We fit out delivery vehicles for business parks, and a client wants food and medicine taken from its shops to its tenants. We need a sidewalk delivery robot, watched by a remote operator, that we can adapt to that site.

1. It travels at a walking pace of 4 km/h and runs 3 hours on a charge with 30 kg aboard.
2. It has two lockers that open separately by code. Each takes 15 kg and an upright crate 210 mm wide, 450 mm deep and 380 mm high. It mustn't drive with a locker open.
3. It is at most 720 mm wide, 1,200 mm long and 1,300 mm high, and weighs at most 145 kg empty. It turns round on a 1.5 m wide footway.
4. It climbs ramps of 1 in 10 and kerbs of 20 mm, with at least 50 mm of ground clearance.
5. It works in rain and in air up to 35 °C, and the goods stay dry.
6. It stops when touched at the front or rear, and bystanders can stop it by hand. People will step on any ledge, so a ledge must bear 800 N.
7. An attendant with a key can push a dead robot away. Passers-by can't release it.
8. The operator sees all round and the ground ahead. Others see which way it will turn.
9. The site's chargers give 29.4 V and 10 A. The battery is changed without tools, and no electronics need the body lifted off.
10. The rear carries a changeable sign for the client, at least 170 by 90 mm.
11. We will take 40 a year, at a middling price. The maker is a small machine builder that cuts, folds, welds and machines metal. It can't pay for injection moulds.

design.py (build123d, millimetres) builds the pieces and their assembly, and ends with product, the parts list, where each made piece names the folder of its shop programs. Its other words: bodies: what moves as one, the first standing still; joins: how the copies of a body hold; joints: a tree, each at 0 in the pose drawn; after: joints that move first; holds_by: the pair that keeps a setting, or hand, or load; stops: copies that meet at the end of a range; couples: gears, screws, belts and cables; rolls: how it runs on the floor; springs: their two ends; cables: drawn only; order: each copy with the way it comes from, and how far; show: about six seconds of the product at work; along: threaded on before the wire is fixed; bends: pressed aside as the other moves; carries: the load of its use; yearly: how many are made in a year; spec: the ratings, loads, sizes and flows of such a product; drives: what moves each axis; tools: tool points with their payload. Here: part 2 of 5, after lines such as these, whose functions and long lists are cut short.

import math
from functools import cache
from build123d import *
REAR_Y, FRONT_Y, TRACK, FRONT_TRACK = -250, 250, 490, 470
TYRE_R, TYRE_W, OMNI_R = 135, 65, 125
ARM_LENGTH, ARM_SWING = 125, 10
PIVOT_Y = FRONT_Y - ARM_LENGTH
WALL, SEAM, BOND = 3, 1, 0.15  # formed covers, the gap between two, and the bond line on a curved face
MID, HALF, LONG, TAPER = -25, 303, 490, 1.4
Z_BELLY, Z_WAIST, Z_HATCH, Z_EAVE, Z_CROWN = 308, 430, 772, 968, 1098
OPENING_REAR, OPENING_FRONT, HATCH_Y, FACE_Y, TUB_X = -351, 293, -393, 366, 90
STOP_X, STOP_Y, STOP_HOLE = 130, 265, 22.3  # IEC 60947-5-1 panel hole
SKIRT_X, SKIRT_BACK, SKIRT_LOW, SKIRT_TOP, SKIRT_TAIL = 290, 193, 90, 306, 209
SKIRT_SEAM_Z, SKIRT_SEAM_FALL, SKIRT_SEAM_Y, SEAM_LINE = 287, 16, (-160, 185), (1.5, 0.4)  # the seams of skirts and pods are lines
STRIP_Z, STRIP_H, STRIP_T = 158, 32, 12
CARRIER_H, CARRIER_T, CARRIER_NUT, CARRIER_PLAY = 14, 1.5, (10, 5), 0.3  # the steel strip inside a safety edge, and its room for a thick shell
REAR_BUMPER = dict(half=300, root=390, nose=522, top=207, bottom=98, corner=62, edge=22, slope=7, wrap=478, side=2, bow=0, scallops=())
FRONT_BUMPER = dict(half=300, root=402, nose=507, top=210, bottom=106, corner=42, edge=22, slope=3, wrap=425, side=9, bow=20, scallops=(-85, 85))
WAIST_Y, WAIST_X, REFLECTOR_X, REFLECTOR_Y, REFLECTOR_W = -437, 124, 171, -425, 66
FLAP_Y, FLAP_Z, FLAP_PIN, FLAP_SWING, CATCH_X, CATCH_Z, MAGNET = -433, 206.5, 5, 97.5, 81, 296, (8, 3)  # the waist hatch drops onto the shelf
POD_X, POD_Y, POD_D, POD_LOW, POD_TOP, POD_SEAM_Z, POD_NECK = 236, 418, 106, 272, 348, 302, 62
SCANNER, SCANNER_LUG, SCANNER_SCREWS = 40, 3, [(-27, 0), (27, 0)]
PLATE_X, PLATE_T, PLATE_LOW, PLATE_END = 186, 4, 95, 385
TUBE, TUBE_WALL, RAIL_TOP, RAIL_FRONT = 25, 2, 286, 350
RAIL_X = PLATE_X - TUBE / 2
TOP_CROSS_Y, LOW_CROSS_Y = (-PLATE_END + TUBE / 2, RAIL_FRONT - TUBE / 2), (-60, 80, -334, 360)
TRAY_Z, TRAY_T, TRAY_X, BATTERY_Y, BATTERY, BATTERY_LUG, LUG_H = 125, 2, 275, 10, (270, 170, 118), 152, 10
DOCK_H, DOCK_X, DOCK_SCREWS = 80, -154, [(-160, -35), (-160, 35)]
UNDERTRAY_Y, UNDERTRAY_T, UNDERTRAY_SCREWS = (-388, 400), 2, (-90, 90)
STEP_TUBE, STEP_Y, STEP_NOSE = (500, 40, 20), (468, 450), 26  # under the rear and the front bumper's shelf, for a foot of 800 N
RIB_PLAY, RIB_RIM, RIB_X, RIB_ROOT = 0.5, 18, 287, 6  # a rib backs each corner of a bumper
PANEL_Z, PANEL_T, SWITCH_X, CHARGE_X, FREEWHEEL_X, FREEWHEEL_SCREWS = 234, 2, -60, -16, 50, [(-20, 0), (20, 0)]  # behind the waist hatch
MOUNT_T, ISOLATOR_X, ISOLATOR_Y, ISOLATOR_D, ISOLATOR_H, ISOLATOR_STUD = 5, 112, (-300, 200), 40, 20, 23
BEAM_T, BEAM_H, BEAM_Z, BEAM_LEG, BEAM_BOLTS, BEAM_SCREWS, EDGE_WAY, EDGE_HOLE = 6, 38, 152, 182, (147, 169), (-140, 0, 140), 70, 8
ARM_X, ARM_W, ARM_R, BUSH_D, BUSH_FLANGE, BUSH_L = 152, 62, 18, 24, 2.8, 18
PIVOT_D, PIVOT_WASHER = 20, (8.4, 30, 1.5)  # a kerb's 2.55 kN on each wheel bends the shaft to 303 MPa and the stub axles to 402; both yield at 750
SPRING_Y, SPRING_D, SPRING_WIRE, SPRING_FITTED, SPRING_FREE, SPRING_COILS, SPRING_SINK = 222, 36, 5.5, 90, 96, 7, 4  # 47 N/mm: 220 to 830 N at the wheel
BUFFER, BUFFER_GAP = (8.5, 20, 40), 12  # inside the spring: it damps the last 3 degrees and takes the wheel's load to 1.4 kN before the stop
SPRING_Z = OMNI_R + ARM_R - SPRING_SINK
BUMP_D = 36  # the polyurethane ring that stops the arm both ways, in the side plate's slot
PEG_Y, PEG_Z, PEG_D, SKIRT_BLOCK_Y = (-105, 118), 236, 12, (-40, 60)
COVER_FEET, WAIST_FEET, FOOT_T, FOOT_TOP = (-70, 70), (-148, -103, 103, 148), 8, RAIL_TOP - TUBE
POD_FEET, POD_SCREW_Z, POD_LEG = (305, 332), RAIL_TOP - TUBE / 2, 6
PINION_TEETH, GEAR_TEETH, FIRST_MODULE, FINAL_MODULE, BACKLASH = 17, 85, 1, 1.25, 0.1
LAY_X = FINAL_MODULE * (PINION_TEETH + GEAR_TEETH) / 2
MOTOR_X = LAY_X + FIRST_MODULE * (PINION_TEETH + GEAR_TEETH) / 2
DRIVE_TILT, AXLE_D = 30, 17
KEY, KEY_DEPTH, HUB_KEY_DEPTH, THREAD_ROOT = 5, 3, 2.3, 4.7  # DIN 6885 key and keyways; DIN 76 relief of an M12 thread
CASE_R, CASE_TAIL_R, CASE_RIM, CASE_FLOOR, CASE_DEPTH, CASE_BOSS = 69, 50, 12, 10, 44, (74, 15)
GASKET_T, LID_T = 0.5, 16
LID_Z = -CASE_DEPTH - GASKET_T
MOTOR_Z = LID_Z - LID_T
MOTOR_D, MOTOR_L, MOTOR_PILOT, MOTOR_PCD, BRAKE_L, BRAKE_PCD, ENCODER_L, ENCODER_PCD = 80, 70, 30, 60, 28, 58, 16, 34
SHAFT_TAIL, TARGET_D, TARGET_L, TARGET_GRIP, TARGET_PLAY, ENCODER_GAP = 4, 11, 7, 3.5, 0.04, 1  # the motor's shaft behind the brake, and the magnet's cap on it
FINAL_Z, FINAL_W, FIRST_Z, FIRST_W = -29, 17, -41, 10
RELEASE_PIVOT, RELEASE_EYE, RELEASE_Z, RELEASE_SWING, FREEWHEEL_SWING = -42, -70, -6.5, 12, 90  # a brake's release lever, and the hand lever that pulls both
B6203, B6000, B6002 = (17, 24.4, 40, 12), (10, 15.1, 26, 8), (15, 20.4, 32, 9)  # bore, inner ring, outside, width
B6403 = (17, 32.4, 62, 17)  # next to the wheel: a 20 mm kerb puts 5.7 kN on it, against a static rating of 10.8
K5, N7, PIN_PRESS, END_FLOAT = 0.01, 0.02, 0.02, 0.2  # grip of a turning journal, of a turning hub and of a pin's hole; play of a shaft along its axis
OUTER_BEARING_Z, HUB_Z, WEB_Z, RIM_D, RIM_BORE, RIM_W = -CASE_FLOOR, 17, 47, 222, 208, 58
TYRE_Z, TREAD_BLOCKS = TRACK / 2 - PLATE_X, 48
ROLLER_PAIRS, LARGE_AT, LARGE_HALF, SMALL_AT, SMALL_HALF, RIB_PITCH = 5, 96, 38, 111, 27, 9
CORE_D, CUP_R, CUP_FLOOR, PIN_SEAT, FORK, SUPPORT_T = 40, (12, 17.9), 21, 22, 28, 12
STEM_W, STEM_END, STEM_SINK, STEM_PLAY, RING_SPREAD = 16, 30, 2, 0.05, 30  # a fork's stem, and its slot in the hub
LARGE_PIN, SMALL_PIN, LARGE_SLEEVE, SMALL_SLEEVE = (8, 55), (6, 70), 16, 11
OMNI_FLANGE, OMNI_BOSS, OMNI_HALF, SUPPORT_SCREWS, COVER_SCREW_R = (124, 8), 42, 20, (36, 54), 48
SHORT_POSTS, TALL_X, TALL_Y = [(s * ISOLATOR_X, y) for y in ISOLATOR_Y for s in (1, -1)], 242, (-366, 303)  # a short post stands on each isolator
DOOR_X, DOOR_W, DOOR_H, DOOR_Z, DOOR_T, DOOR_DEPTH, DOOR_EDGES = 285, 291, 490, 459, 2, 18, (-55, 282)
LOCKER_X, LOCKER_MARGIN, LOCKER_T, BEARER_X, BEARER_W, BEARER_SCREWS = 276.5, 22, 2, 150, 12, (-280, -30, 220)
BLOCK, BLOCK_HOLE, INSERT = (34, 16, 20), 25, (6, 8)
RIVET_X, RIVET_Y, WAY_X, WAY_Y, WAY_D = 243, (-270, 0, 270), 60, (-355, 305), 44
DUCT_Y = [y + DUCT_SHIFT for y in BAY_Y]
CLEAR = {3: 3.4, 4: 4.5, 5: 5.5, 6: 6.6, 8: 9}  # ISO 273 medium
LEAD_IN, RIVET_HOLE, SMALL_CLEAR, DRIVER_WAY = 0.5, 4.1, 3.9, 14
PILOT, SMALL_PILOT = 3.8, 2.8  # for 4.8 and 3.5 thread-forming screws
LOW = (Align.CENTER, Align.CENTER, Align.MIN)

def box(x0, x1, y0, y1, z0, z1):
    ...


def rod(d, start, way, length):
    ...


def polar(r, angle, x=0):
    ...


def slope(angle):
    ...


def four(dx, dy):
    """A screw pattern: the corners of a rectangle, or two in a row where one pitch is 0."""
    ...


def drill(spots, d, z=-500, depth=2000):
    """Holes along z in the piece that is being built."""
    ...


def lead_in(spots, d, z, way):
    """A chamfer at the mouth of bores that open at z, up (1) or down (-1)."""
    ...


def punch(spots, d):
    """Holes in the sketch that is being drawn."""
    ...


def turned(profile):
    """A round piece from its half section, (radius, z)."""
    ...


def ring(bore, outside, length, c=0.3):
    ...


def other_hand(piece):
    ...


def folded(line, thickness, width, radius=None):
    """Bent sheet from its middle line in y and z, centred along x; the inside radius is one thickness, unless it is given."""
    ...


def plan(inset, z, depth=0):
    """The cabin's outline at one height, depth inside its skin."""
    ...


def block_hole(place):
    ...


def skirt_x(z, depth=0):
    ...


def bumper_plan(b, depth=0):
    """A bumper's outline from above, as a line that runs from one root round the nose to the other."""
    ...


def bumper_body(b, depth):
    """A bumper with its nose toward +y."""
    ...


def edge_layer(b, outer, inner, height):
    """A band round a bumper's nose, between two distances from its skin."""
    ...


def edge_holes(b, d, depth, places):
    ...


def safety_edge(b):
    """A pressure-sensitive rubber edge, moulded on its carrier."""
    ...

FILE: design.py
def edge_carrier(b):
    """Screws from behind the beam draw its nuts in and clamp the shell, so that edge and shell come off whole"""
    with BuildPart() as p:
        add([edge_layer(b, CARRIER_PLAY + CARRIER_T, CARRIER_PLAY, CARRIER_H), *edge_holes(b, *CARRIER_NUT, BEAM_SCREWS)])
        add(edge_holes(b, 5, STRIP_T, BEAM_SCREWS) + edge_holes(b, CLEAR[5], STRIP_T, [EDGE_WAY]), mode=Mode.SUBTRACT)
    return p.part


def make_rear_safety_edge():
    return safety_edge(REAR_BUMPER)


def make_front_safety_edge():
    return safety_edge(FRONT_BUMPER)


def make_rear_edge_carrier():
    return edge_carrier(REAR_BUMPER)


def make_front_edge_carrier():
    return edge_carrier(FRONT_BUMPER)


END_X, END_SCREWS = 247, [(22, s * 30) for s in (1, -1)]


def make_bumper_end_plate():
    with BuildPart() as p:
        with BuildSketch():
            RectangleRounded(94, 96, 19)
            punch(END_SCREWS, CLEAR[5])
            punch([(-25, 0)], 10)
        extrude(amount=2)
    return p.part


def make_bumper_end_block():
    """Bonded into the end of the front bumper, behind its end plate; its slot passes the corner rib as the shell slides on"""
    b, x = FRONT_BUMPER, END_X + END_SCREWS[0][0]
    with BuildPart() as p:
        add(box(STEP_TUBE[0] / 2 + 5, b["half"], b["root"] + 2, b["root"] + 22, 0, 300))
        add(bumper_body(b, WALL + 0.05), mode=Mode.INTERSECT)
        add([box(0, x - 8, 0, 600, STRIP_Z - 38, STRIP_Z + 38), box(0, RIB_X + 1, 0, 600, STRIP_Z - 20, STRIP_Z + 20)], mode=Mode.SUBTRACT)
        add([rod(PILOT, (x, b["root"], STRIP_Z + z), (0, 1, 0), 30) for _, z in END_SCREWS], mode=Mode.SUBTRACT)
    return p.part


def waist(x0, x1):
    """A length of the wall between the rear bumper's shelf and the cabin."""
    with BuildPart() as p:
        for inset, mode in ((0, Mode.ADD), (WALL, Mode.SUBTRACT)):
            with BuildSketch(Plane.XY.offset(190)):
                with Locations((0, WAIST_Y + inset)):
                    RectangleRounded(2 * (WAIST_X - inset), 45 + 9 * inset, 14 - inset, align=(Align.CENTER, Align.MIN))
                with Locations((0, REFLECTOR_Y + inset)):
                    Rectangle(2 * (SKIRT_BACK - SEAM - inset), 34 + 9 * inset, align=(Align.CENTER, Align.MIN))
            extrude(amount=Z_BELLY - SEAM - 190, mode=mode)
        with BuildSketch(Plane.XY.offset(190)):  # the pad under the reflector
            with Locations((REFLECTOR_X, REFLECTOR_Y + 1)):
                Ellipse(REFLECTOR_W / 2 + 9, 28)
                Rectangle(120, 60, align=(Align.CENTER, Align.MIN), mode=Mode.SUBTRACT)
        extrude(amount=SKIRT_TAIL - 2 - 190)
        add(box(x0, x1, -600, 0, 0, 400), mode=Mode.INTERSECT)
        add(bumper_body(REAR_BUMPER, -SEAM / 2).rotate(Axis.Z, 180), mode=Mode.SUBTRACT)
    return p.part


CATCH_Y = WAIST_Y + WALL + MAGNET[1]  # where the hatch's magnets meet those of the corners


def make_waist_hatch():
    """A flap over the main switch, the charging socket and the freewheel lever."""
    half, top = TUB_X - SEAM / 2, Z_BELLY - SEAM
    with BuildPart() as p:
        add(box(-half, half, WAIST_Y, WAIST_Y + WALL, FLAP_Z, top))
        add(rod(2 * (FLAP_Y - WAIST_Y), (-half, FLAP_Y, FLAP_Z), (1, 0, 0), 2 * half))
        add(rod(FLAP_PIN, (-half - 8, FLAP_Y, FLAP_Z), (1, 0, 0), 2 * half + 16))
        for s in (1, -1):
            add(rod(14, (s * CATCH_X, CATCH_Y, CATCH_Z), (0, -1, 0), MAGNET[1]))
            add(rod(MAGNET[0] + 0.2, (s * CATCH_X, CATCH_Y, CATCH_Z), (0, -1, 0), MAGNET[1]), mode=Mode.SUBTRACT)
        with BuildSketch(Plane.XZ.offset(-WAIST_Y)):
            with Locations((0, top)):
                SlotOverall(50, 20)
        extrude(amount=-WALL, mode=Mode.SUBTRACT)
    return p.part


@cache
def make_right_waist_corner():
    """Its feet lie under the cross tube."""
    with BuildPart() as p:
        add(waist(TUB_X, 300))
        for x in WAIST_FEET[2:]:
            add(box(x - 11, x + 11, (WAIST_Y if x < WAIST_X else REFLECTOR_Y) + 2, TOP_CROSS_Y[0] + 10, FOOT_TOP - FOOT_T, FOOT_TOP))
            drill([(x, TOP_CROSS_Y[0])], CLEAR[5])
        add(box(TUB_X, TUB_X + 11, WAIST_Y + 1, FLAP_Y + 6, FLAP_Z - 4, FLAP_Z + 6))
        add(rod(FLAP_PIN + 0.3, (TUB_X, FLAP_Y, FLAP_Z), (1, 0, 0), 8), mode=Mode.SUBTRACT)
        add([box(CATCH_X - 8, TUB_X + 8, CATCH_Y, CATCH_Y + 6, CATCH_Z - 8, CATCH_Z + 8), box(TUB_X, TUB_X + 8, WAIST_Y + 1, CATCH_Y, CATCH_Z - 8, CATCH_Z + 8)])
        add(rod(MAGNET[0] + 0.2, (CATCH_X, CATCH_Y, CATCH_Z), (0, 1, 0), MAGNET[1]), mode=Mode.SUBTRACT)
    return p.part


def make_left_waist_corner():
    return other_hand(make_right_waist_corner())


def make_reflector():
    with BuildPart() as p:
        with BuildSketch():
            with BuildLine():
                ThreePointArc((-REFLECTOR_W / 2, 0), (0, -19), (REFLECTOR_W / 2, 0))
                Line((REFLECTOR_W / 2, 0), (-REFLECTOR_W / 2, 0))
            make_face()
        extrude(amount=Z_BELLY - SEAM - (SKIRT_TAIL - 2))
    return p.part


POD_ARM = Vector(RAIL_X - POD_X, sum(POD_FEET) / 2 - POD_Y, 0)


def pod_body(depth):
    """The scanner's round housing and the arm that runs back under the cabin's corner."""
    r = POD_D / 2 - depth
    with BuildPart() as p:
        with BuildSketch(Plane.XZ) as s:
            Polygon((0, POD_LOW + depth), (r - 5, POD_LOW + depth), (r - 2, POD_LOW + 24), (r, POD_TOP - depth), (0, POD_TOP - depth), align=None)
            fillet([v for v in s.vertices() if v.X > 1 and v.Y > POD_TOP - 10], 36 - depth)
            fillet([v for v in s.vertices() if v.X > 1 and v.Y < POD_LOW + 10], 12 - depth)
        revolve(axis=Axis.Z)
        heading = POD_ARM
        for along, width, top in ((0, 88, POD_TOP - 13), (heading.length - 22, 62, Z_BELLY - 2)):
            with BuildSketch(Plane(heading.normalized() * along, x_dir=(-heading.Y, heading.X, 0), z_dir=heading)):
                with Locations((0, (top + RAIL_TOP + SEAM) / 2)):
                    RectangleRounded(width - 2 * depth, top - RAIL_TOP - SEAM - 2 * depth, (20 if along == 0 else 8) - depth)
        loft()
    return p.part.translate((POD_X, POD_Y, 0))


@cache
def make_right_pod():
    with BuildPart() as p:
        add(pod_body(0))
        width, deep = SEAM_LINE
        neck = Plane((POD_X, POD_Y, 0), z_dir=POD_ARM).offset(POD_NECK).location
        add([seam - pod_body(2 * deep) for seam in (box(0, 400, 200, 600, POD_SEAM_Z, POD_SEAM_Z + width), neck * box(-500, 500, -500, 500, 0, width))],
            mode=Mode.SUBTRACT)
        with Locations((POD_X, POD_Y, POD_LOW + 26)):
            Torus(POD_D / 2 - 2, 3)  # drip bead
        add(pod_body(WALL), mode=Mode.SUBTRACT)
        x, span = PLATE_X + PLATE_T, (POD_FEET[0] - 9, POD_FEET[1] + 18)  # its foot lies on the rail, and is screwed from the wheel arch
        add([box(RAIL_X - 12, x, *span, RAIL_TOP, RAIL_TOP + 18), box(x, x + POD_LEG, *span, POD_SCREW_Z - 8, RAIL_TOP + 18)])
        add([rod(CLEAR[5], (x, y, POD_SCREW_Z), (1, 0, 0), POD_LEG) for y in POD_FEET], mode=Mode.SUBTRACT)
        add(rod(72, (POD_X, POD_Y, POD_LOW), (0, 0, 1), 15))
        with Locations((POD_X, POD_Y, POD_LOW)):  # the scanner's way in, and the seat of its lugs
            Box(SCANNER + 0.4, SCANNER + 0.4, 15, align=LOW, mode=Mode.SUBTRACT)
            Box(2 * SCANNER_SCREWS[1][0] + 10.4, 12.4, SCANNER_LUG, align=LOW, mode=Mode.SUBTRACT)
        drill([(POD_X + dx, POD_Y + dy) for dx, dy in SCANNER_SCREWS], SMALL_PILOT, POD_LOW, 15)
        add(rod(12, (RAIL_X + 22, POD_FEET[1] + 26, RAIL_TOP + 12), (0, 0, -1), 20), mode=Mode.SUBTRACT)  # cable way
    return p.part


def make_left_pod():
    return other_hand(make_right_pod())


def front_cover_body(depth):
    with BuildPart() as p:
        for z, half, nose in ((FRONT_BUMPER["top"] + SEAM - 4 * bool(depth), 188, 414), (Z_BELLY - 2 + 4 * bool(depth), 150, 396)):
            with BuildSketch(Plane.XY.offset(z)):
                with Locations((0, nose - depth)):
                    RectangleRounded(2 * (half - depth), 200, 48 - depth, align=(Align.CENTER, Align.MAX))
        loft()
        with Locations((0, 620, 372)):
            Sphere(250 + depth, mode=Mode.SUBTRACT)  # the scoop under the chin
    return p.part


def make_front_cover():
    with BuildPart() as p:
        add(front_cover_body(0))
        add(front_cover_body(WALL), mode=Mode.SUBTRACT)
        add(box(-200, 200, RAIL_FRONT + 2, 600, 0, 400), mode=Mode.INTERSECT)
        for x in COVER_FEET:
            add(box(x - 12, x + 12, TOP_CROSS_Y[1] - 10, 420, FOOT_TOP - FOOT_T, FOOT_TOP) & front_cover_body(WALL / 2))
        drill([(x, TOP_CROSS_Y[1]) for x in COVER_FEET], CLEAR[5])
    return p.part


# ================================================================ chassis: a steel weldment
DRIVES = [Plane((s * PLATE_X, REAR_Y, TYRE_R), x_dir=(0, *polar(1, DRIVE_TILT)), z_dir=(s, 0, 0)).location for s in (1, -1)]
CASE_MID, CASE_TAIL_MID = CASE_R - CASE_RIM / 2, CASE_TAIL_R - CASE_RIM / 2


def on_flank(share, side):
    """A place on the middle of the gear case's straight rim."""
    angle = side * math.degrees(math.acos((CASE_R - CASE_TAIL_R) / MOTOR_X))
    a, b = polar(CASE_MID, angle), polar(CASE_TAIL_MID, angle, MOTOR_X)
    return (round(a[0] + (b[0] - a[0]) * share, 1), round(a[1] + (b[1] - a[1]) * share, 1))


def rim_pair(r, angle, x=0):
    return [tuple(round(v, 1) for v in polar(r, s * angle, x)) for s in (1, -1)]


CASE_SCREWS = rim_pair(CASE_MID, 155) + rim_pair(CASE_MID, 100) + [on_flank(0.5, s) for s in (1, -1)] + rim_pair(CASE_TAIL_MID + 0.5, 48, MOTOR_X)
CASE_DOWELS = [rim_pair(CASE_MID, 128)[1], on_flank(0.75, 1)]
MOUNT_SCREWS = [(-CASE_MID, 0), on_flank(0.22, 1), on_flank(0.22, -1), (MOTOR_X + CASE_TAIL_MID, 0)]
MOTOR_SCREWS = rim_pair(MOTOR_PCD / 2, 45, MOTOR_X) + rim_pair(MOTOR_PCD / 2, 135, MOTOR_X)
BEAM_HOLES = [(s * (b["nose"] - WALL - at), BEAM_Z) for s, b in ((-1, REAR_BUMPER), (1, FRONT_BUMPER)) for at in BEAM_BOLTS]


STEP_PLACES = [Pos(0, s * b["root"], b["top"]) * Rot(-s * b["slope"], 0, 0) * Pos(0, s * (y - b["root"]), -WALL - STEP_TUBE[2] / 2)
               for s, b, y in zip((-1, 1), (REAR_BUMPER, FRONT_BUMPER), STEP_Y)]


def step_seat(k, *ys):
    """Points on the edge of a side plate's nose that carries the rear (0) or front (1) step tube."""
    seat, fall = (STEP_PLACES[k] * Pos(0, 0, -STEP_TUBE[2] / 2)).position, slope((REAR_BUMPER, FRONT_BUMPER)[k]["slope"])
    return [(y, seat.Z - (abs(y) - abs(seat.Y)) * fall) for y in ys]


def make_side_plate():
    """Drawn flat: x is the robot's y, y its z."""
    rear, front = -STEP_Y[0] - STEP_NOSE, STEP_Y[1] + STEP_NOSE
    with BuildPart() as p:
        with BuildSketch() as s:
            Polygon((-PLATE_END, RAIL_TOP - 5), *step_seat(0, -PLATE_END, rear), (rear, 150), (-PLATE_END, 112), (12 - PLATE_END, 82), (REAR_Y + 60, 82),
                    (-130, PLATE_LOW - 5), (PLATE_END - 12, PLATE_LOW - 5), (PLATE_END + 10, 122), (front, 145), *step_seat(1, front, PLATE_END - 12),
                    (RAIL_FRONT - 2, 204), (RAIL_FRONT - 2, RAIL_TOP - 5), align=None)
            fillet(s.vertices(), 8)
            with Locations((BATTERY_Y, TRAY_Z)):  # the battery slides out here
                RectangleRounded(BATTERY[1] + 22, BATTERY[2] + 8, 3, align=(Align.CENTER, Align.MIN), mode=Mode.SUBTRACT)
            with BuildLine(mode=Mode.PRIVATE):  # the ends of this slot stop the arm
                swing = CenterArc((PIVOT_Y, OMNI_R), ARM_LENGTH, math.degrees(0.5 / ARM_LENGTH), ARM_SWING - 2 * math.degrees(0.5 / ARM_LENGTH))
            SlotArc(swing, BUMP_D + 1, mode=Mode.SUBTRACT)
            with Locations((REAR_Y, TYRE_R - 50)):  # the drive unit is lifted into this fork
                SlotCenterToCenter(100, CASE_BOSS[0] + 0.4, rotation=90, mode=Mode.SUBTRACT)
            punch([((DRIVES[0] * Pos(x, y)).position.Y, (DRIVES[0] * Pos(x, y)).position.Z) for x, y in MOUNT_SCREWS], CLEAR[6])
            punch([(PIVOT_Y, OMNI_R)], PIVOT_D + 0.25)
            punch([(y, PEG_Z) for y in PEG_Y], PEG_D + 0.5)
            punch(BEAM_HOLES, CLEAR[8])
            punch([(y, POD_SCREW_Z) for y in POD_FEET], CLEAR[5])
        extrude(amount=PLATE_T)
    return p.part


def tube(length, w=TUBE, h=TUBE, wall=TUBE_WALL, holes=(), d=PILOT):
    """Square tube along x, with holes in its upper wall."""
    with BuildPart() as p:
        with BuildSketch(Plane.YZ):
            RectangleRounded(w, h, wall + 1)
            RectangleRounded(w - 2 * wall, h - 2 * wall, 1, mode=Mode.SUBTRACT)
        extrude(amount=length / 2, both=True)
        if holes:
            drill([(x, 0) for x in holes], d, 0)
    return p.part


RAIL_MID, RAIL_L, TOP_CROSS_L = (RAIL_FRONT - PLATE_END) / 2, RAIL_FRONT + PLATE_END, 2 * (PLATE_X - TUBE)
RAIL_HOLES = [y - RAIL_MID for y in POD_FEET]


def make_top_rail():
    with BuildPart() as p:
        add(tube(RAIL_L))
        add([rod(PILOT, (x, -TUBE, 0), (0, 1, 0), 2 * TUBE) for x in RAIL_HOLES], mode=Mode.SUBTRACT)
    return p.part


def make_rear_cross_tube():
    return tube(TOP_CROSS_L, holes=WAIST_FEET)


def make_front_cross_tube():
    return tube(TOP_CROSS_L, holes=COVER_FEET)


def make_low_cross_tube():
    return tube(2 * PLATE_X, holes=UNDERTRAY_SCREWS)


def make_step_tube():
    return tube(*STEP_TUBE)


def corner_rib(b, reach, window):
    """Welded to a side plate's nose, it follows the shell's corner behind the safety edge."""
    outline, x, y = bumper_plan(b, WALL + RIB_PLAY), PLATE_X + PLATE_T, b["root"] + RIB_ROOT
    with BuildPart() as p:
        extrude(Face(Wire([*outline.edges(), Edge.make_line(outline @ 1, outline @ 0)])), PLATE_T, dir=(0, 0, 1))
        add(box(x, reach, y, b["nose"], 0, PLATE_T), mode=Mode.INTERSECT)
        drill([(x + RIB_RIM + window / 2, y + RIB_RIM + window / 2)], window)
    return p.part


def make_rear_corner_rib():
    return corner_rib(REAR_BUMPER, REAR_BUMPER["half"], 70)


def make_front_corner_rib():
    return corner_rib(FRONT_BUMPER, RIB_X, 50)


UNDERTRAY_HOLES = [(x, y) for y in LOW_CROSS_Y for x in UNDERTRAY_SCREWS]


def make_undertray():
    """Keeps the road's spray from the electrics; the gear cases stand through it, and the slots drain it and let the cooling air out."""
    with BuildPart() as p:
        with BuildSketch():
            with Locations((0, sum(UNDERTRAY_Y) / 2)):
                RectangleRounded(2 * PLATE_X - SEAM, UNDERTRAY_Y[1] - UNDERTRAY_Y[0], 8)
            with Locations(*[(s * PLATE_X, REAR_Y + 8) for s in (1, -1)]):
                RectangleRounded(138, 144, 6, mode=Mode.SUBTRACT)
            with Locations((0, DUCT_Y[1])), GridLocations(14, 0, 15, 1):
                SlotOverall(50, 7, rotation=90, mode=Mode.SUBTRACT)
            punch(UNDERTRAY_HOLES, CLEAR[5])
        extrude(amount=UNDERTRAY_T)
    return p.part


def make_service_panel():
    """Welded to the rear cross tube; drawn flat, with its controls on the x axis."""
    with BuildPart() as p:
        with BuildSketch():
            with Locations((0, -26)):
                RectangleRounded(2 * TUB_X - 4, RAIL_TOP - 4 - PANEL_Z + 26, 5, align=(Align.CENTER, Align.MIN))
            punch([(SWITCH_X, 0), (CHARGE_X, 0)], STOP_HOLE)
            punch([(FREEWHEEL_X, 0)], 26)
            punch([(FREEWHEEL_X + x, y) for x, y in FREEWHEEL_SCREWS], CLEAR[4])
        extrude(amount=PANEL_T)
    return p.part


SKIRT_BLOCKS = [Plane((s * (skirt_x(TRAY_Z + TRAY_T + BLOCK[2] / 2, WALL) - 0.05), y, TRAY_Z + TRAY_T + BLOCK[2] / 2), x_dir=(-s, 0, 0),
                      z_dir=(0, 0, 1)).location for s in (1, -1) for y in SKIRT_BLOCK_Y]


def make_battery_tray():
    half = BATTERY[1] / 2 + 3
    with BuildPart() as p:
        add(folded([(-half, 20), (-half, TRAY_T / 2), (half, TRAY_T / 2), (half, 20)], TRAY_T, 2 * TRAY_X))
        drill([(x, y - BATTERY_Y) for x, y in map(block_hole, SKIRT_BLOCKS)], CLEAR[5])
        drill([(BATTERY_LUG, 0)], CLINCH[5][1])
        drill(DOCK_SCREWS, CLEAR[6])
        drill(four(140, 0), 70)
    return p.part


def mount_plate(y0, y1, isolator_y, holes):
    with BuildPart() as p:
        with BuildSketch():
            with Locations((0, (y0 + y1) / 2)):
                RectangleRounded(2 * PLATE_X - 16, y1 - y0, 5)
            punch([(s * ISOLATOR_X, isolator_y) for s in (1, -1)], CLEAR[8])
            for spots, d in holes:
                punch(spots, d)
        extrude(amount=MOUNT_T)
    return p.part


def make_rear_mount_plate():
    return mount_plate(-345, -255, ISOLATOR_Y[0], [(unit_holes("Motor driver"), 4)])


def make_front_mount_plate():
    return mount_plate(178, 262, ISOLATOR_Y[1], [(unit_holes("Contactor") + unit_holes("Main fuse"), 4),
        ([(s * ARM_X, SPRING_Y) for s in (1, -1)], CLEAR[8])])


BEAM_LINE = [(s * (PLATE_X - 0.1 - BEAM_T / 2), z) for s, z in ((-1, BEAM_LEG), (-1, BEAM_T / 2), (1, BEAM_T / 2), (1, BEAM_LEG))]


def make_bumper_beam():
    with BuildPart() as p:
        add(folded(BEAM_LINE, BEAM_T, BEAM_H, radius=10))
        drill([(STRIP_Z - BEAM_Z, y) for y in BEAM_SCREWS], CLEAR[5])
        drill([(STRIP_Z - BEAM_Z, s * EDGE_WAY) for s in (1, -1)], EDGE_HOLE)
        add([rod(CLEAR[8], (0, -300, z), (0, 1, 0), 600) for z in BEAM_BOLTS], mode=Mode.SUBTRACT)
    return p.part


# ================================================================ drive unit
def gear_outline(module, teeth):
    """Involute teeth of 20 degrees, one of them on +x."""
    pitch, pressure = module * teeth / 2, math.radians(20)
    base, root, tip = pitch * math.cos(pressure), pitch - 1.25 * module, pitch + module
    inv = lambda a: math.tan(a) - a
    half = lambda r: math.degrees((math.pi * module - BACKLASH) / (4 * pitch) + inv(pressure) - inv(math.acos(min(base / r, 1))))
    start, edges = max(base, root), []
    for k in range(teeth):
        mid = 360 * k / teeth
        for s in (-1, 1):
            edges.append(Edge.make_three_point_arc(*(polar(r, mid + s * half(r)) for r in (start, (start + tip) / 2, tip))))
            if start > root:
                edges.append(Edge.make_line(polar(root, mid + s * half(root)), polar(start, mid + s * half(start))))
        edges.append(Edge.make_line(polar(tip, mid - half(tip)), polar(tip, mid + half(tip))))
        edges.append(Edge.make_line(polar(root, mid + half(root)), polar(root, mid + 360 / teeth - half(root))))
    return Face(Wire(edges))


def toothed(profile, module, teeth, z0, z1):
    """A turned blank with teeth cut between two heights."""
    with BuildPart() as p:
        add(turned(profile))
        with BuildSketch(Plane.XY.offset(z0)):
            Circle(module * (teeth / 2 + 3))
            add(gear_outline(module, teeth), mode=Mode.SUBTRACT)
        extrude(amount=z1 - z0, mode=Mode.SUBTRACT)
    return p.part


def tip_r(module, teeth):
    return module * (teeth / 2 + 1)


def keyway(bore):
    return box(0, bore / 2 + HUB_KEY_DEPTH, -KEY / 2, KEY / 2, -200, 200)  # DIN 6885 hub keyway


def key_seat(shaft, z, length):
    with BuildPart() as p:
        with BuildSketch(Plane.YZ.offset(shaft / 2 - KEY_DEPTH)):  # DIN 6885 shaft keyway
            with Locations((0, z)):
                SlotOverall(length, KEY, rotation=90)
        extrude(amount=KEY)
    return p.part


INNER_BEARING_Z, LAY_BEARINGS_Z, LAY_SEAT = LID_Z - B6203[3], (LID_Z - B6000[3], -CASE_FLOOR), 14
NUT_Z, AXLE_KEYS, LAY_KEY = WEB_Z, [(FINAL_Z + FINAL_W / 2, 16), (HUB_Z + 13, 25)], (FIRST_Z + FIRST_W / 2 - 0.5, 10)
AXLE_RELIEF, AXLE_JOURNAL, LAY_JOURNAL = (NUT_Z + 0.5, NUT_Z - 2.5), AXLE_D + K5, B6000[0] + K5
AXLE = [(0, INNER_BEARING_Z), (8, INNER_BEARING_Z), (AXLE_JOURNAL / 2, INNER_BEARING_Z + 0.5), (AXLE_JOURNAL / 2, LID_Z), (11.5, LID_Z), (11.5, FINAL_Z),
        (8.5, FINAL_Z), (8.5, NUT_Z - 3),
        (8, AXLE_RELIEF[1]), (THREAD_ROOT, AXLE_RELIEF[1]), (THREAD_ROOT, AXLE_RELIEF[0]), (6, NUT_Z + 1.8), (6, NUT_Z + 19), (THREAD_ROOT, NUT_Z + 20.3),
        (0, NUT_Z + 20.3)]
LAY_TEETH = (FIRST_Z + FIRST_W, -CASE_FLOOR - 1)

LAYSHAFT = [(0, LAY_BEARINGS_Z[0]), (4.5, LAY_BEARINGS_Z[0]), (LAY_JOURNAL / 2, LAY_BEARINGS_Z[0] + 0.5), (LAY_JOURNAL / 2, LID_Z), (LAY_SEAT / 2, LID_Z),
            (LAY_SEAT / 2, LAY_TEETH[0]),
            (tip_r(FINAL_MODULE, PINION_TEETH), LAY_TEETH[0]), (tip_r(FINAL_MODULE, PINION_TEETH), LAY_TEETH[1]), (7, LAY_TEETH[1]), (7, -CASE_FLOOR),
            (LAY_JOURNAL / 2, -CASE_FLOOR), (LAY_JOURNAL / 2, -2.5), (4.5, -2), (0, -2)]
FIRST_PRESS, PINION_PIN = 0.03, (3, 14)  # the first gear is a press fit as well as keyed
FINAL_GEAR = [(9, FINAL_Z), (tip_r(FINAL_MODULE, GEAR_TEETH), FINAL_Z), (tip_r(FINAL_MODULE, GEAR_TEETH), FINAL_Z + FINAL_W), (9, FINAL_Z + FINAL_W),
              (8.5, FINAL_Z + FINAL_W - 0.5), (8.5, FINAL_Z + 0.5)]
FIRST_GEAR = [(7.5, FIRST_Z), (tip_r(FIRST_MODULE, GEAR_TEETH), FIRST_Z), (tip_r(FIRST_MODULE, GEAR_TEETH), FIRST_Z + FIRST_W), (7.5, FIRST_Z + FIRST_W),
              ((LAY_SEAT - FIRST_PRESS) / 2, FIRST_Z + FIRST_W - 0.5), ((LAY_SEAT - FIRST_PRESS) / 2, FIRST_Z + 0.5)]
PINION_Z, PINION_PIN_Z, PINION_HUB, MOTOR_SHAFT = (FIRST_Z - 11, FIRST_Z - 1, FIRST_Z + FIRST_W + 1), FIRST_Z - 6.5, 14, 8
PINION = [(4.3, PINION_Z[0]), (PINION_HUB / 2, PINION_Z[0]), (PINION_HUB / 2, PINION_Z[1]), (tip_r(FIRST_MODULE, PINION_TEETH), PINION_Z[1]),
          (tip_r(FIRST_MODULE, PINION_TEETH), PINION_Z[2]), (4.3, PINION_Z[2]), (4, PINION_Z[2] - 0.3), (4, PINION_Z[0] + 0.3)]
GEAR_SPACER, SEAL_SLEEVE = ring(AXLE_D + 0.1, 23, OUTER_BEARING_Z - FINAL_Z - FINAL_W), ring(AXLE_D + 0.1, 22, HUB_Z - OUTER_BEARING_Z - B6403[3])
GEAR_WINDOWS = {FINAL_MODULE: (32, 22), FIRST_MODULE: (26, 16)}  # circle and size of the six lightening holes


def gear_windows(module):
    return [tuple(round(v, 2) for v in polar(GEAR_WINDOWS[module][0], 30 + 60 * k)) for k in range(6)]


def make_axle():
    with BuildPart() as p:
        add(turned(AXLE))
        add([key_seat(AXLE_D, z, length) for z, length in AXLE_KEYS], mode=Mode.SUBTRACT)
    return p.part


def make_layshaft():
    with BuildPart() as p:
        add(toothed(LAYSHAFT, FINAL_MODULE, PINION_TEETH, *LAY_TEETH))
        add(key_seat(LAY_SEAT, *LAY_KEY), mode=Mode.SUBTRACT)
    return p.part


def wheel_gear(profile, module, z, width, bore):
    with BuildPart() as p:
        add(toothed(profile, module, GEAR_TEETH, z, z + width))
        add(keyway(bore), mode=Mode.SUBTRACT)
        drill(gear_windows(module), GEAR_WINDOWS[module][1])
    return p.part


def make_final_gear():
    return wheel_gear(FINAL_GEAR, FINAL_MODULE, FINAL_Z, FINAL_W, AXLE_D)


def make_first_gear():
    return wheel_gear(FIRST_GEAR, FIRST_MODULE, FIRST_Z, FIRST_W, LAY_SEAT)


def make_motor_pinion():
    with BuildPart() as p:
        add(toothed(PINION, FIRST_MODULE, PINION_TEETH, *PINION_Z[1:]))
        add(rod(PINION_PIN[0] - PIN_PRESS, (-10, 0, PINION_PIN_Z), (1, 0, 0), 20), mode=Mode.SUBTRACT)
    return p.part


def make_gear_spacer():
    return turned(GEAR_SPACER)


def make_seal_sleeve():
    return turned(SEAL_SLEEVE)


def case_outline(inset=0):
    a, b = CASE_R - inset, CASE_TAIL_R - inset
    angle = math.degrees(math.acos((a - b) / MOTOR_X))
    ends = [(polar(a, s * angle), polar(b, s * angle, MOTOR_X)) for s in (1, -1)]
    arcs = [Edge.make_three_point_arc(ends[0][0], (-a, 0), ends[1][0]), Edge.make_three_point_arc(ends[0][1], (MOTOR_X + b, 0), ends[1][1])]
    return Face(Wire(arcs + [Edge.make_line(*pair) for pair in ends]))


SEAL = (22, 35, 7)  # DIN 3760
SEAL_Z, TAP_DEPTH, DOWEL, DOWEL_PLAY = CASE_BOSS[1] - SEAL[2], 14, (4, 16), 0.05
AXLE_RELIEF_D, LAY_RELIEF, MOTOR_SINK = 32, 20, (10, 6)


def make_gear_case():
    with BuildPart() as p:
        extrude(case_outline(), CASE_DEPTH, dir=(0, 0, -1))
        Cylinder(CASE_BOSS[0] / 2, CASE_BOSS[1], align=LOW)
        add(Solid.extrude(case_outline(CASE_RIM).translate((0, 0, -CASE_FLOOR)), (0, 0, -CASE_DEPTH)), mode=Mode.SUBTRACT)
        drill([(0, 0)], B6403[2] - N7, OUTER_BEARING_Z, B6403[3])
        drill([(0, 0)], SEAL[1])
        drill([(LAY_X, 0)], B6000[2], -CASE_FLOOR, B6000[3])
        drill([(LAY_X, 0)], LAY_RELIEF, -CASE_FLOOR, B6000[3] + 0.5)
        drill(CASE_SCREWS, 5, -CASE_DEPTH, TAP_DEPTH)
        drill(CASE_DOWELS, DOWEL[0] - PIN_PRESS, -CASE_DEPTH, DOWEL[1] / 2 + 1)
        drill(MOUNT_SCREWS, 6, -TAP_DEPTH - 2, TAP_DEPTH + 2)
        lead_in([(0, 0)], B6403[2], -CASE_FLOOR, -1)
        lead_in([(LAY_X, 0)], B6000[2], -CASE_FLOOR, -1)
        lead_in([(0, 0)], SEAL[1], CASE_BOSS[1], 1)
    return p.part


def make_gear_lid():
    with BuildPart() as p:
        extrude(case_outline().translate((0, 0, LID_Z)), LID_T, dir=(0, 0, -1))
        for x, bearing, relief in ((0, B6203, AXLE_RELIEF_D), (LAY_X, B6000, LAY_RELIEF)):
            drill([(x, 0)], bearing[2], LID_Z - bearing[3] - END_FLOAT, 20)
            drill([(x, 0)], relief, LID_Z - bearing[3] - 1, 20)
            lead_in([(x, 0)], bearing[2], LID_Z, 1)
        drill([(MOTOR_X, 0)], MOTOR_PILOT)
        lead_in([(MOTOR_X, 0)], MOTOR_PILOT, MOTOR_Z, -1)
        drill(CASE_SCREWS + MOTOR_SCREWS, CLEAR[5])
        drill(MOTOR_SCREWS, MOTOR_SINK[0], LID_Z - MOTOR_SINK[1], 10)
        drill(CASE_DOWELS, DOWEL[0] + DOWEL_PLAY)
    return p.part


def make_case_gasket():
    with BuildPart() as p:
        with BuildSketch():
            add(case_outline())
            add(case_outline(CASE_RIM), mode=Mode.SUBTRACT)
            punch(CASE_SCREWS, CLEAR[5])
            punch(CASE_DOWELS, DOWEL[0] + 0.5)
        extrude(amount=GASKET_T)
    return p.part


BRAKE_SCREWS, ENCODER_SCREWS = [polar(BRAKE_PCD / 2, 60 + 120 * k) for k in range(3)], four(0, ENCODER_PCD)


def make_motor():
    """Its flange is at z = 0, its tail toward -z."""
    with BuildPart() as p:
        r = MOTOR_D / 2
        add(turned([(4.1, 2.5), (MOTOR_PILOT / 2 - 0.02, 2.5), (MOTOR_PILOT / 2 - 0.02, 0), (r - 1, 0), (r, -1), (r, -10), (r - 1.5, -10),
                    (r - 1.5, 10 - MOTOR_L), (r, 10 - MOTOR_L),
                    (r, 1 - MOTOR_L), (r - 1, -MOTOR_L), (4.1, -MOTOR_L), (4.1, 13.8 - MOTOR_L), (21, 13.8 - MOTOR_L), (21, -13.8), (4.1, -13.8)]))
        add(box(r - 3, r + 10, -14, 14, -58, -36))  # keyed socket for the phases and Hall sensors
        drill([(x - MOTOR_X, y) for x, y in MOTOR_SCREWS], 5, -12, 12)
        drill(BRAKE_SCREWS, 4, -MOTOR_L, 10)
    return p.part


def make_motor_rotor():
    front, tail = PINION_Z[2] - MOTOR_Z, -MOTOR_L - BRAKE_L - SHAFT_TAIL
    with BuildPart() as p:
        add(turned([(0, front), (3.5, front), (4, front - 0.5), (4, -14), (20.5, -14), (20.5, 14 - MOTOR_L), (4, 14 - MOTOR_L), (4, tail + 0.5), (3.5, tail),
                    (0, tail)]))
        add([rod(PINION_PIN[0], (-5, 0, PINION_PIN_Z - MOTOR_Z), (1, 0, 0), 10), box(3.3, 5, -5, 5, -200, -MOTOR_L - 1)], mode=Mode.SUBTRACT)  # cross hole, and the brake's flat
    return p.part


def make_brake():
    with BuildPart() as p:
        add(turned([(6, 0), (35, 0), (35, -3), (33, -3), (33, -9), (35, -9), (35, 1 - BRAKE_L), (34, -BRAKE_L), (6, -BRAKE_L), (6, -8.2), (24.5, -8.2),
                    (24.5, -2.8), (6, -2.8)]))
        add([box(RELEASE_PIVOT - 4, -30, y, y + 4, RELEASE_Z - 4.5, RELEASE_Z + 4.5) for y in (-9.1, 5.1)])  # fork of the release lever
        add(rod(4.1, (RELEASE_PIVOT, -10, RELEASE_Z), (0, 1, 0), 20), mode=Mode.SUBTRACT)
        add(box(RELEASE_EYE - 7, -33, -7, 7, -BRAKE_L, 3 - BRAKE_L))  # the cable's sheath bears on this arm
        drill([(RELEASE_EYE, 0)], 5.5)
        add(box(33, 41, -6, 6, -24, -12))  # keyed socket
        drill(BRAKE_SCREWS, CLEAR[4])
        drill(ENCODER_SCREWS, 3, -BRAKE_L, 8)
    return p.part


def make_brake_lever():
    with BuildPart() as p:
        add(box(RELEASE_EYE - 7, RELEASE_PIVOT, -5, 5, RELEASE_Z - 1.5, RELEASE_Z + 1.5))
        add([rod(8, (RELEASE_PIVOT, -5, RELEASE_Z), (0, 1, 0), 10), rod(4, (RELEASE_PIVOT, -9, RELEASE_Z), (0, 1, 0), 18)])
    return p.part


def make_brake_disc():
    with BuildPart() as p:
        with BuildSketch(Plane.XY.offset(-8)):
            Circle(24)
            Circle(MOTOR_SHAFT / 2, mode=Mode.SUBTRACT)
            with Locations((3.3, 0)):
                Rectangle(2, 8, align=(Align.MIN, Align.CENTER))
        extrude(amount=5)
    return p.part


def make_shaft_magnet():
    """The encoder's target, bonded on the end of the motor's shaft at z = 0; the diametric magnet and its brass cap are one piece"""
    bore, face = (MOTOR_SHAFT + TARGET_PLAY) / 2, TARGET_GRIP - TARGET_L
    return turned([(0, 0), (bore, 0), (bore, TARGET_GRIP), (TARGET_D / 2, TARGET_GRIP), (TARGET_D / 2, face), (0, face)])


def make_encoder():
    recess, floor = TARGET_D / 2 + ENCODER_GAP, TARGET_GRIP - TARGET_L - SHAFT_TAIL - ENCODER_GAP
    with BuildPart() as p:
        add(turned([(recess, 0), (21, 0), (21, -4), (13, -4), (13, -ENCODER_L), (0, -ENCODER_L), (0, floor), (recess, floor)]))
        add(box(10, 24, -7, 7, -ENCODER_L + 2, -5))
        drill(ENCODER_SCREWS, CLEAR[3])
    return p.part


def make_shaft_seal():
    return turned([(SEAL[0] / 2, 1), (13.5, 5), (16, 5), (16, 0), (SEAL[1] / 2, 0), (SEAL[1] / 2, SEAL[2]), (12.5, SEAL[2]), (SEAL[0] / 2, 3)])


def parallel_key(length):
    with BuildPart() as p:
        with BuildSketch(Plane.YZ):
            SlotOverall(length, KEY, rotation=90)
        extrude(amount=KEY)
    return p.part


# ================================================================ rear wheel
RIM_IN, RIM_OUT, CAP_GROOVE = TYRE_Z - RIM_W / 2 - 1, TYRE_Z + RIM_W / 2 - 1, 10
RIM = [(9, HUB_Z), (19, HUB_Z), (20, HUB_Z + 1), (20, RIM_IN - 3), (23, RIM_IN), (RIM_D / 2 - 1, RIM_IN), (RIM_D / 2, RIM_IN + 1), (RIM_D / 2, RIM_OUT - 1),
       (RIM_D / 2 - 1, RIM_OUT),
       (RIM_BORE / 2 + 1, RIM_OUT), (RIM_BORE / 2, RIM_OUT - 1), (RIM_BORE / 2, RIM_OUT - CAP_GROOVE), (RIM_BORE / 2 + 1.5, RIM_OUT - CAP_GROOVE),
       (RIM_BORE / 2 + 1.5, RIM_OUT - CAP_GROOVE - 4),
       (RIM_BORE / 2, RIM_OUT - CAP_GROOVE - 4), (RIM_BORE / 2, WEB_Z + 3), (RIM_BORE / 2 - 3, WEB_Z), (9, WEB_Z), (8.5, WEB_Z - 0.5), (8.5, HUB_Z + 0.5)]
RIM_WINDOWS, RIM_WINDOW_D = [tuple(round(v, 2) for v in polar(65, 30 + 60 * k)) for k in range(6)], 42


def make_rim():
    with BuildPart() as p:
        add(turned(RIM))
        add(keyway(AXLE_D), mode=Mode.SUBTRACT)
        drill(RIM_WINDOWS, RIM_WINDOW_D)
    return p.part


def make_tyre():
    """Solid rubber, with a lip over the rim's outer edge and blocks on both shoulders; z = 0 is its middle."""
    w, seat, lip = TYRE_W / 2, RIM_D / 2 + 0.05, RIM_OUT - TYRE_Z
    with BuildPart() as p:
        with BuildSketch(Plane.XZ):
            with BuildLine():
                Polyline((TYRE_R - 17, -w), (seat + 2, -w), (seat, 2 - w), (seat, lip), (RIM_BORE / 2 + 1, lip), (RIM_BORE / 2 + 1, w - 2), (seat + 2, w - 1),
                         (TYRE_R - 17, w))
                for s in (1, -1):
                    TangentArc((TYRE_R - 17, s * w), (TYRE_R - 2, s * (w - 13)), tangent=(1, 0))
                ThreePointArc((TYRE_R - 2, w - 13), (TYRE_R, 0), (TYRE_R - 2, 13 - w))
            make_face()
        revolve(axis=Axis.Z)
        notches = [box(TYRE_R - 7, TYRE_R + 2, -2, 2, *span).rotate(Axis.Z, (k + shift) * 360 / TREAD_BLOCKS)
                   for span, shift in (((7, 40), 0), ((-40, -7), 0.5)) for k in range(TREAD_BLOCKS)]
        add(notches, mode=Mode.SUBTRACT)
    return p.part


def make_wheel_cap():
    """A shallow dish with four snap arms that catch in the rim's groove, and let go over 45 degree ramps at a pull of about 100 N; z = 0 is the rim's outer edge."""
    r = RIM_BORE / 2
    with BuildPart() as p:
        with BuildSketch(Plane.XZ):
            with BuildLine():
                ThreePointArc((0, 5.5), (50, 4.6), (r - 6, 2))
                Polyline((r - 6, 2), (r - 5, 3.5), (r + 0.6, 3.5), (r + 0.6, 0), (r - 6, 0), (r - 8, -0.4))
                ThreePointArc((r - 8, -0.4), (50, 2.1), (0, 3))
                Line((0, 3), (0, 5.5))
            make_face()
        revolve(axis=Axis.Z)
        with BuildSketch(Plane.XZ):
            Polygon((r - 1.7, 0.5), (r - 0.2, 0.5), (r - 0.2, 0.1 - CAP_GROOVE), (r + 0.8, -CAP_GROOVE - 0.9), (r + 0.8, -CAP_GROOVE - 1.3),
                    (r - 0.7, -CAP_GROOVE - 3.6), (r - 1.7, -CAP_GROOVE - 3.6), align=None)
        arm = revolve(axis=Axis.Z, revolution_arc=8, mode=Mode.PRIVATE)
        add([arm.rotate(Axis.Z, 90 * k) for k in range(4)])
        add(turned([(0, 4), (27, 4), (22, 7.5), (0, 8.5)]))  # centre boss
        with BuildSketch(Plane.XY.offset(3.6)):  # the rib across the cap
            SlotOverall(150, 5, rotation=60)
        extrude(amount=2.4)
    return p.part


# ================================================================ omni wheel and front arm
OMNIS = [Plane((s * FRONT_TRACK / 2, FRONT_Y, OMNI_R), x_dir=(0, 0, -1), z_dir=(s, 0, 0)).location for s in (1, -1)]
STEP = 360 / ROLLER_PAIRS
LARGE_PLACES = [Rot(0, 0, k * STEP) * Pos(LARGE_AT, 0, 0) * Rot(90, 0, 0) for k in range(ROLLER_PAIRS)]
SUPPORT_PLACES = [Rot(0, 0, (k + 0.5) * STEP) for k in range(ROLLER_PAIRS)]
SMALL_PLACES = [place * Pos(SMALL_AT, 0, 0) * Rot(90, 0, 0) for place in SUPPORT_PLACES]
PIN_FLOOR, PIN_SLIP, PIN_PLAY, ROLLER_PLAY = LARGE_PIN[1] / 2 + 0.5, 0.03, 0.08, 0.3
LARGE_BUSH, SMALL_BUSH = ring(LARGE_PIN[0] + PIN_PLAY, LARGE_SLEEVE, 2 * (PIN_SEAT - ROLLER_PLAY)), ring(SMALL_PIN[0] + PIN_PLAY, SMALL_SLEEVE,
    2 * (FORK - ROLLER_PLAY))


def roller(at, half, ribs, bore):
    """A ribbed barrel whose outline lies on the wheel's circle."""
    crown = lambda t: (math.sqrt(OMNI_R**2 - t * t) - at, t)
    with BuildPart() as p:
        with BuildSketch(Plane.XZ):
            with BuildLine():
                ThreePointArc(crown(-half), crown(0), crown(half))
                Polyline(crown(half), (bore / 2, half), (bore / 2, -half), crown(-half))
            make_face()
            for k in range(-ribs, ribs):
                r, t = crown((k + 0.5) * RIB_PITCH)
                Polygon((r + 1, t - 1.6), (r + 1, t + 1.6), (r - 2, t + 0.7), (r - 2, t - 0.7), align=None, mode=Mode.SUBTRACT)
        revolve(axis=Axis.Z)
    return p.part


CORE_BORE = LARGE_SLEEVE + 0.05
CORE_END = [(CORE_BORE / 2, CUP_FLOOR - LEAD_IN), (CORE_BORE / 2 + LEAD_IN, CUP_FLOOR), (CUP_R[0], CUP_FLOOR), (CUP_R[1], LARGE_HALF), (CORE_D / 2, LARGE_HALF)]
LARGE_CORE = CORE_END + [(r, -t) for r, t in CORE_END[::-1]]


def make_large_core():
    """Carries the whole tread; its cupped ends clear the forks' ears by 1 mm"""
    return turned(LARGE_CORE)


def make_large_roller():
    return roller(LARGE_AT, LARGE_HALF - 0.5, 4, CORE_D)


def make_small_roller():
    return roller(SMALL_AT, SMALL_HALF, 2, SMALL_SLEEVE)


def make_large_sleeve():
    return turned(LARGE_BUSH)


def make_small_sleeve():
    return turned(SMALL_BUSH)


def from_large(along, out, side=1):
    """A place given along and across a large roller, in the frame of the support next to it."""
    a, b = polar(out, STEP / 2), polar(along, STEP / 2 - 90)
    return (a[0] + b[0], side * (a[1] + b[1]))


def support_outline():
    half = [(STEM_END, STEM_W / 2), (88, STEM_W / 2), (88, 13.5), from_large(PIN_SEAT, LARGE_AT - 8), from_large(PIN_SEAT, LARGE_AT + 7), (SMALL_AT + 5.5, FORK + 5),
            (SMALL_AT + 5.5, FORK), (98.6, FORK), (96.3, 12)]
    with BuildSketch(mode=Mode.PRIVATE) as s:
        Polygon(*[(x, -y) for x, y in half], *half[::-1], align=None)
        with Locations((STEM_END, 0)):
            Circle(STEM_W / 2)
        fillet([v for v in s.vertices() if 87 < v.X < 100 and abs(v.Y) < FORK + 1], 2.2)
    return s.face()


def make_roller_support():
    """A fork for one small roller; its ears reach into the cups of two large ones and carry their pins."""
    with BuildPart() as p:
        extrude(support_outline(), SUPPORT_T / 2, both=True)
        drill([(r, 0) for r in SUPPORT_SCREWS], 5)
        add(rod(SMALL_PIN[0] - PIN_PRESS, (SMALL_AT, -50, 0), (0, 1, 0), 100), mode=Mode.SUBTRACT)
        for side in (1, -1):
            start, end = (Vector(from_large(t, LARGE_AT, side)) for t in (PIN_SEAT - 1, PIN_FLOOR))
            add(rod(LARGE_PIN[0] + PIN_SLIP, start, end - start, (end - start).length), mode=Mode.SUBTRACT)
            r = (LARGE_PIN[0] + PIN_SLIP) / 2
            add(Solid.make_cone(r + 2 * LEAD_IN + 1, r, 2 * LEAD_IN + 1, Plane(start, z_dir=end - start)), mode=Mode.SUBTRACT)  # lead-in
    return p.part


FLANGE_Z, HUB_SEAT = (-SUPPORT_T / 2 - OMNI_FLANGE[1], STEM_SINK - SUPPORT_T / 2), (B6002[2] - N7) / 2
OMNI_HUB = [(16.5, -OMNI_HALF), (OMNI_BOSS / 2 - 0.5, -OMNI_HALF), (OMNI_BOSS / 2, 0.5 - OMNI_HALF), (OMNI_BOSS / 2, FLANGE_Z[0]),
            (OMNI_FLANGE[0] / 2 - 0.5, FLANGE_Z[0]), (OMNI_FLANGE[0] / 2, FLANGE_Z[0] + 0.5),
            (OMNI_FLANGE[0] / 2, FLANGE_Z[1] - 0.5), (OMNI_FLANGE[0] / 2 - 0.5, FLANGE_Z[1]), (OMNI_BOSS / 2, FLANGE_Z[1]), (OMNI_BOSS / 2, OMNI_HALF - 0.5),
            (OMNI_BOSS / 2 - 0.5, OMNI_HALF), (16.5, OMNI_HALF),
            (HUB_SEAT, OMNI_HALF - 0.5), (HUB_SEAT, OMNI_HALF - B6002[3]), (14, OMNI_HALF - B6002[3]), (14, B6002[3] - OMNI_HALF),
            (HUB_SEAT, B6002[3] - OMNI_HALF), (HUB_SEAT, 0.5 - OMNI_HALF)]
HUB_SCREWS = [polar(r, (k + 0.5) * STEP) for k in range(ROLLER_PAIRS) for r in SUPPORT_SCREWS]
OMNI_COVER_SCREWS = [polar(COVER_SCREW_R, k * STEP) for k in range(ROLLER_PAIRS)]


def stem_slot(k):
    """The slot that guides a fork in as the ring closes; its round end sets the wheel's radius."""
    with BuildSketch(mode=Mode.PRIVATE) as s:
        SlotCenterPoint(polar(OMNI_FLANGE[0] / 2 - 10, (k + 0.5) * STEP), polar(STEM_END, (k + 0.5) * STEP), STEM_W + STEM_PLAY)
    return s.face()


def make_omni_hub():
    with BuildPart() as p:
        add(turned(OMNI_HUB))
        add([Solid.extrude(stem_slot(k).translate((0, 0, -SUPPORT_T / 2)), (0, 0, STEM_SINK)) for k in range(ROLLER_PAIRS)], mode=Mode.SUBTRACT)
        drill(HUB_SCREWS, CLEAR[5])
        drill(OMNI_COVER_SCREWS, SMALL_CLEAR)
    return p.part


def make_omni_cover():
    """Five-sided, with a flat toward each large roller."""
    with BuildPart() as p:
        for inset, top, mode in ((0, 29, Mode.ADD), (2.5, 26.5, Mode.SUBTRACT)):
            for z, apothem in ((14 - inset, 68), (top, 65)):
                with BuildSketch(Plane.XY.offset(z)) as s:
                    RegularPolygon(apothem - inset, ROLLER_PAIRS, major_radius=False, rotation=STEP / 2)
                    fillet(s.vertices(), 42 - inset)
            loft(mode=mode)
        add(turned([(0, 28), (52, 28), (50, 30.5), (0, 31.5)]))
        add([rod(9, (x, y, FLANGE_Z[1]), (0, 0, 1), 31.5) for x, y in OMNI_COVER_SCREWS])
        drill(OMNI_COVER_SCREWS, SMALL_PILOT, FLANGE_Z[1], 14)
    return p.part


ARM_OUT, ARM_IN = ARM_X + ARM_W / 2 - FRONT_TRACK / 2, ARM_X - ARM_W / 2 - FRONT_TRACK / 2  # the arm's faces, from the wheel's middle
STUB_END, STUB_RELIEF = ARM_IN - 20, (ARM_IN - 0.5, ARM_IN + 2.5)
STUB_KEY, STUB_KEY_DEPTH, STUB_PILOT, STUB_PILOT_DEPTH = 6, 7, 6.2, 9  # a hexagon key holds the axle while a ring spanner turns its nut
STUB_AXLE = [(0, STUB_END), (THREAD_ROOT, STUB_END), (6, STUB_END + 1.3), (6, ARM_IN - 1.8), (THREAD_ROOT, STUB_RELIEF[0]), (THREAD_ROOT, STUB_RELIEF[1]),
             (7, STUB_RELIEF[1]),
             (7.49, ARM_IN + 3), (7.49, OMNI_HALF),
             (10, OMNI_HALF), (10, OMNI_HALF + 4.5), (9.5, OMNI_HALF + 5), (0, OMNI_HALF + 5)]
HUB_SPACER, AXLE_SPACER = ring(15.1, 20, 2 * (OMNI_HALF - B6002[3])), ring(15.1, 20, -ARM_OUT - OMNI_HALF)
PIVOT_HALF, PIVOT_SPACER_HALF = PLATE_X + PLATE_T, ARM_X - ARM_W / 2 - BUSH_FLANGE - 0.2
PIVOT_END = [(PIVOT_D / 2, PIVOT_HALF - LEAD_IN), (PIVOT_D / 2 - LEAD_IN, PIVOT_HALF), (0, PIVOT_HALF)]
PIVOT_SHAFT = [(r, -z) for r, z in PIVOT_END[::-1]] + PIVOT_END
PIVOT_BUSH = [(PIVOT_D / 2 + 0.1, -BUSH_L), (BUSH_D / 2 - LEAD_IN, -BUSH_L), (BUSH_D / 2 + 0.04, 1 - BUSH_L), (BUSH_D / 2 + 0.04, 0), (BUSH_D / 2 + 4, 0),
              (BUSH_D / 2 + 4, BUSH_FLANGE), (PIVOT_D / 2 + 0.1, BUSH_FLANGE)]
ARM_WINDOWS, ARM_WINDOW_D, PIVOT_TUBE, PIVOT_TAP, SEAT_TAP = [(32, 0), (58, 0)], 20, (PIVOT_D + 1, PIVOT_D + 5), 20, 20
SEAT_H = RAIL_TOP - SPRING_Z - SPRING_FITTED
SEAT_END, SEAT_GUIDE = BUFFER_GAP + BUFFER[2] - SPRING_FITTED - SEAT_H, SPRING_D / 2 - SPRING_WIRE - 0.5
SPRING_SEAT = [(0, SEAT_END - 10), (3.7, SEAT_END - 10), (4.2, SEAT_END - 9.5), (4.2, SEAT_END), (10, SEAT_END), (10, -SEAT_H - 20), (SEAT_GUIDE, -SEAT_H - 10),
               (SEAT_GUIDE, -SEAT_H), (19, -SEAT_H), (19, 5 - SEAT_H), (8.5, 12 - SEAT_H), (8.5, 0), (0, 0)]


def make_stub_axle():
    with BuildPart() as p:
        add(turned(STUB_AXLE))
        drill([(0, 0)], STUB_PILOT, STUB_END, STUB_PILOT_DEPTH)
        with BuildSketch(Plane.XY.offset(STUB_END)):  # ISO 2936 key
            RegularPolygon(STUB_KEY / 2 + 0.05, 6, major_radius=False)
        extrude(amount=STUB_KEY_DEPTH, mode=Mode.SUBTRACT)
    return p.part


def make_hub_spacer():
    return turned(HUB_SPACER)


def make_axle_spacer():
    return turned(AXLE_SPACER)


def make_front_arm():
    """The pivot is at the origin, the stub axle along +x, and the spring stands on +y."""
    with BuildPart() as p:
        with BuildSketch():
            with Locations((ARM_LENGTH / 2, 0)):
                SlotCenterToCenter(ARM_LENGTH, 2 * ARM_R)
            punch([(0, 0)], BUSH_D)
            punch([(ARM_LENGTH, 0)], B6002[0])
            punch(ARM_WINDOWS, ARM_WINDOW_D)
        extrude(amount=ARM_W / 2, both=True)
        for way in (1, -1):
            lead_in([(0, 0)], BUSH_D, way * ARM_W / 2, way)
            lead_in([(ARM_LENGTH, 0)], B6002[0], way * ARM_W / 2, way)
        add(rod(SPRING_D + 2, (SPRING_Y - PIVOT_Y, ARM_R - SPRING_SINK, 0), (0, 1, 0), 10), mode=Mode.SUBTRACT)
    return p.part


def make_pivot_shaft():
    with BuildPart() as p:
        add(turned(PIVOT_SHAFT))
        for z in (-PIVOT_HALF, PIVOT_HALF - PIVOT_TAP):
            drill([(0, 0)], 8, z, PIVOT_TAP)
    return p.part


def make_pivot_bush():
    return turned(PIVOT_BUSH)


def plain_tube(bore, outside, length):
    with BuildPart() as p:
        Cylinder(outside / 2, length, align=LOW)
        Hole(bore / 2)
    return p.part


def make_pivot_spacer():
    return plain_tube(*PIVOT_TUBE, 2 * PIVOT_SPACER_HALF)


def make_spring_seat():
    with BuildPart() as p:
        add(turned(SPRING_SEAT))
        drill([(0, 0)], 8, -SEAT_TAP, SEAT_TAP)
    return p.part


def make_spring():
    return plain_tube(SPRING_D - 2 * SPRING_WIRE, SPRING_D, SPRING_FITTED)


# ================================================================ cabin frame
def level_plate(z, thickness, depth=WALL + 5):
    """A plate that fills the cabin at one height, depth inside its skin and cut back to the plane of the doors."""
    rear, front = plan((z - Z_WAIST) * slope(TAPER), 0, depth)
    corners = [edge @ (k / 30) for edge in (rear, front) for k in (7, 8, 9, 10, 11, 13, 17, 19, 20, 21, 22, 23)]
    corners = corners[:12] + corners[12:][::-1]
    with BuildPart() as p:
        with BuildSketch():
            Polygon(*[(round(c.X), round(c.Y)) for c in corners[::-1]], align=None)
            with Locations((0, (OPENING_REAR + OPENING_FRONT) / 2)):
                Rectangle(800, OPENING_FRONT - OPENING_REAR - 2, mode=Mode.SUBTRACT)
                Rectangle(2 * DOOR_X, OPENING_FRONT - OPENING_REAR - 2)
        extrude(amount=thickness)
    return p.part


TALL_POSTS = [(s * TALL_X, y) for s in (1, -1) for y in TALL_Y]
RIVETS = [(s * RIVET_X, (OPENING_REAR + OPENING_FRONT) / 2 + y) for s in (1, -1) for y in RIVET_Y]
BEARER_HOLES = [(s * BEARER_X, y) for s in (1, -1) for y in BEARER_SCREWS]
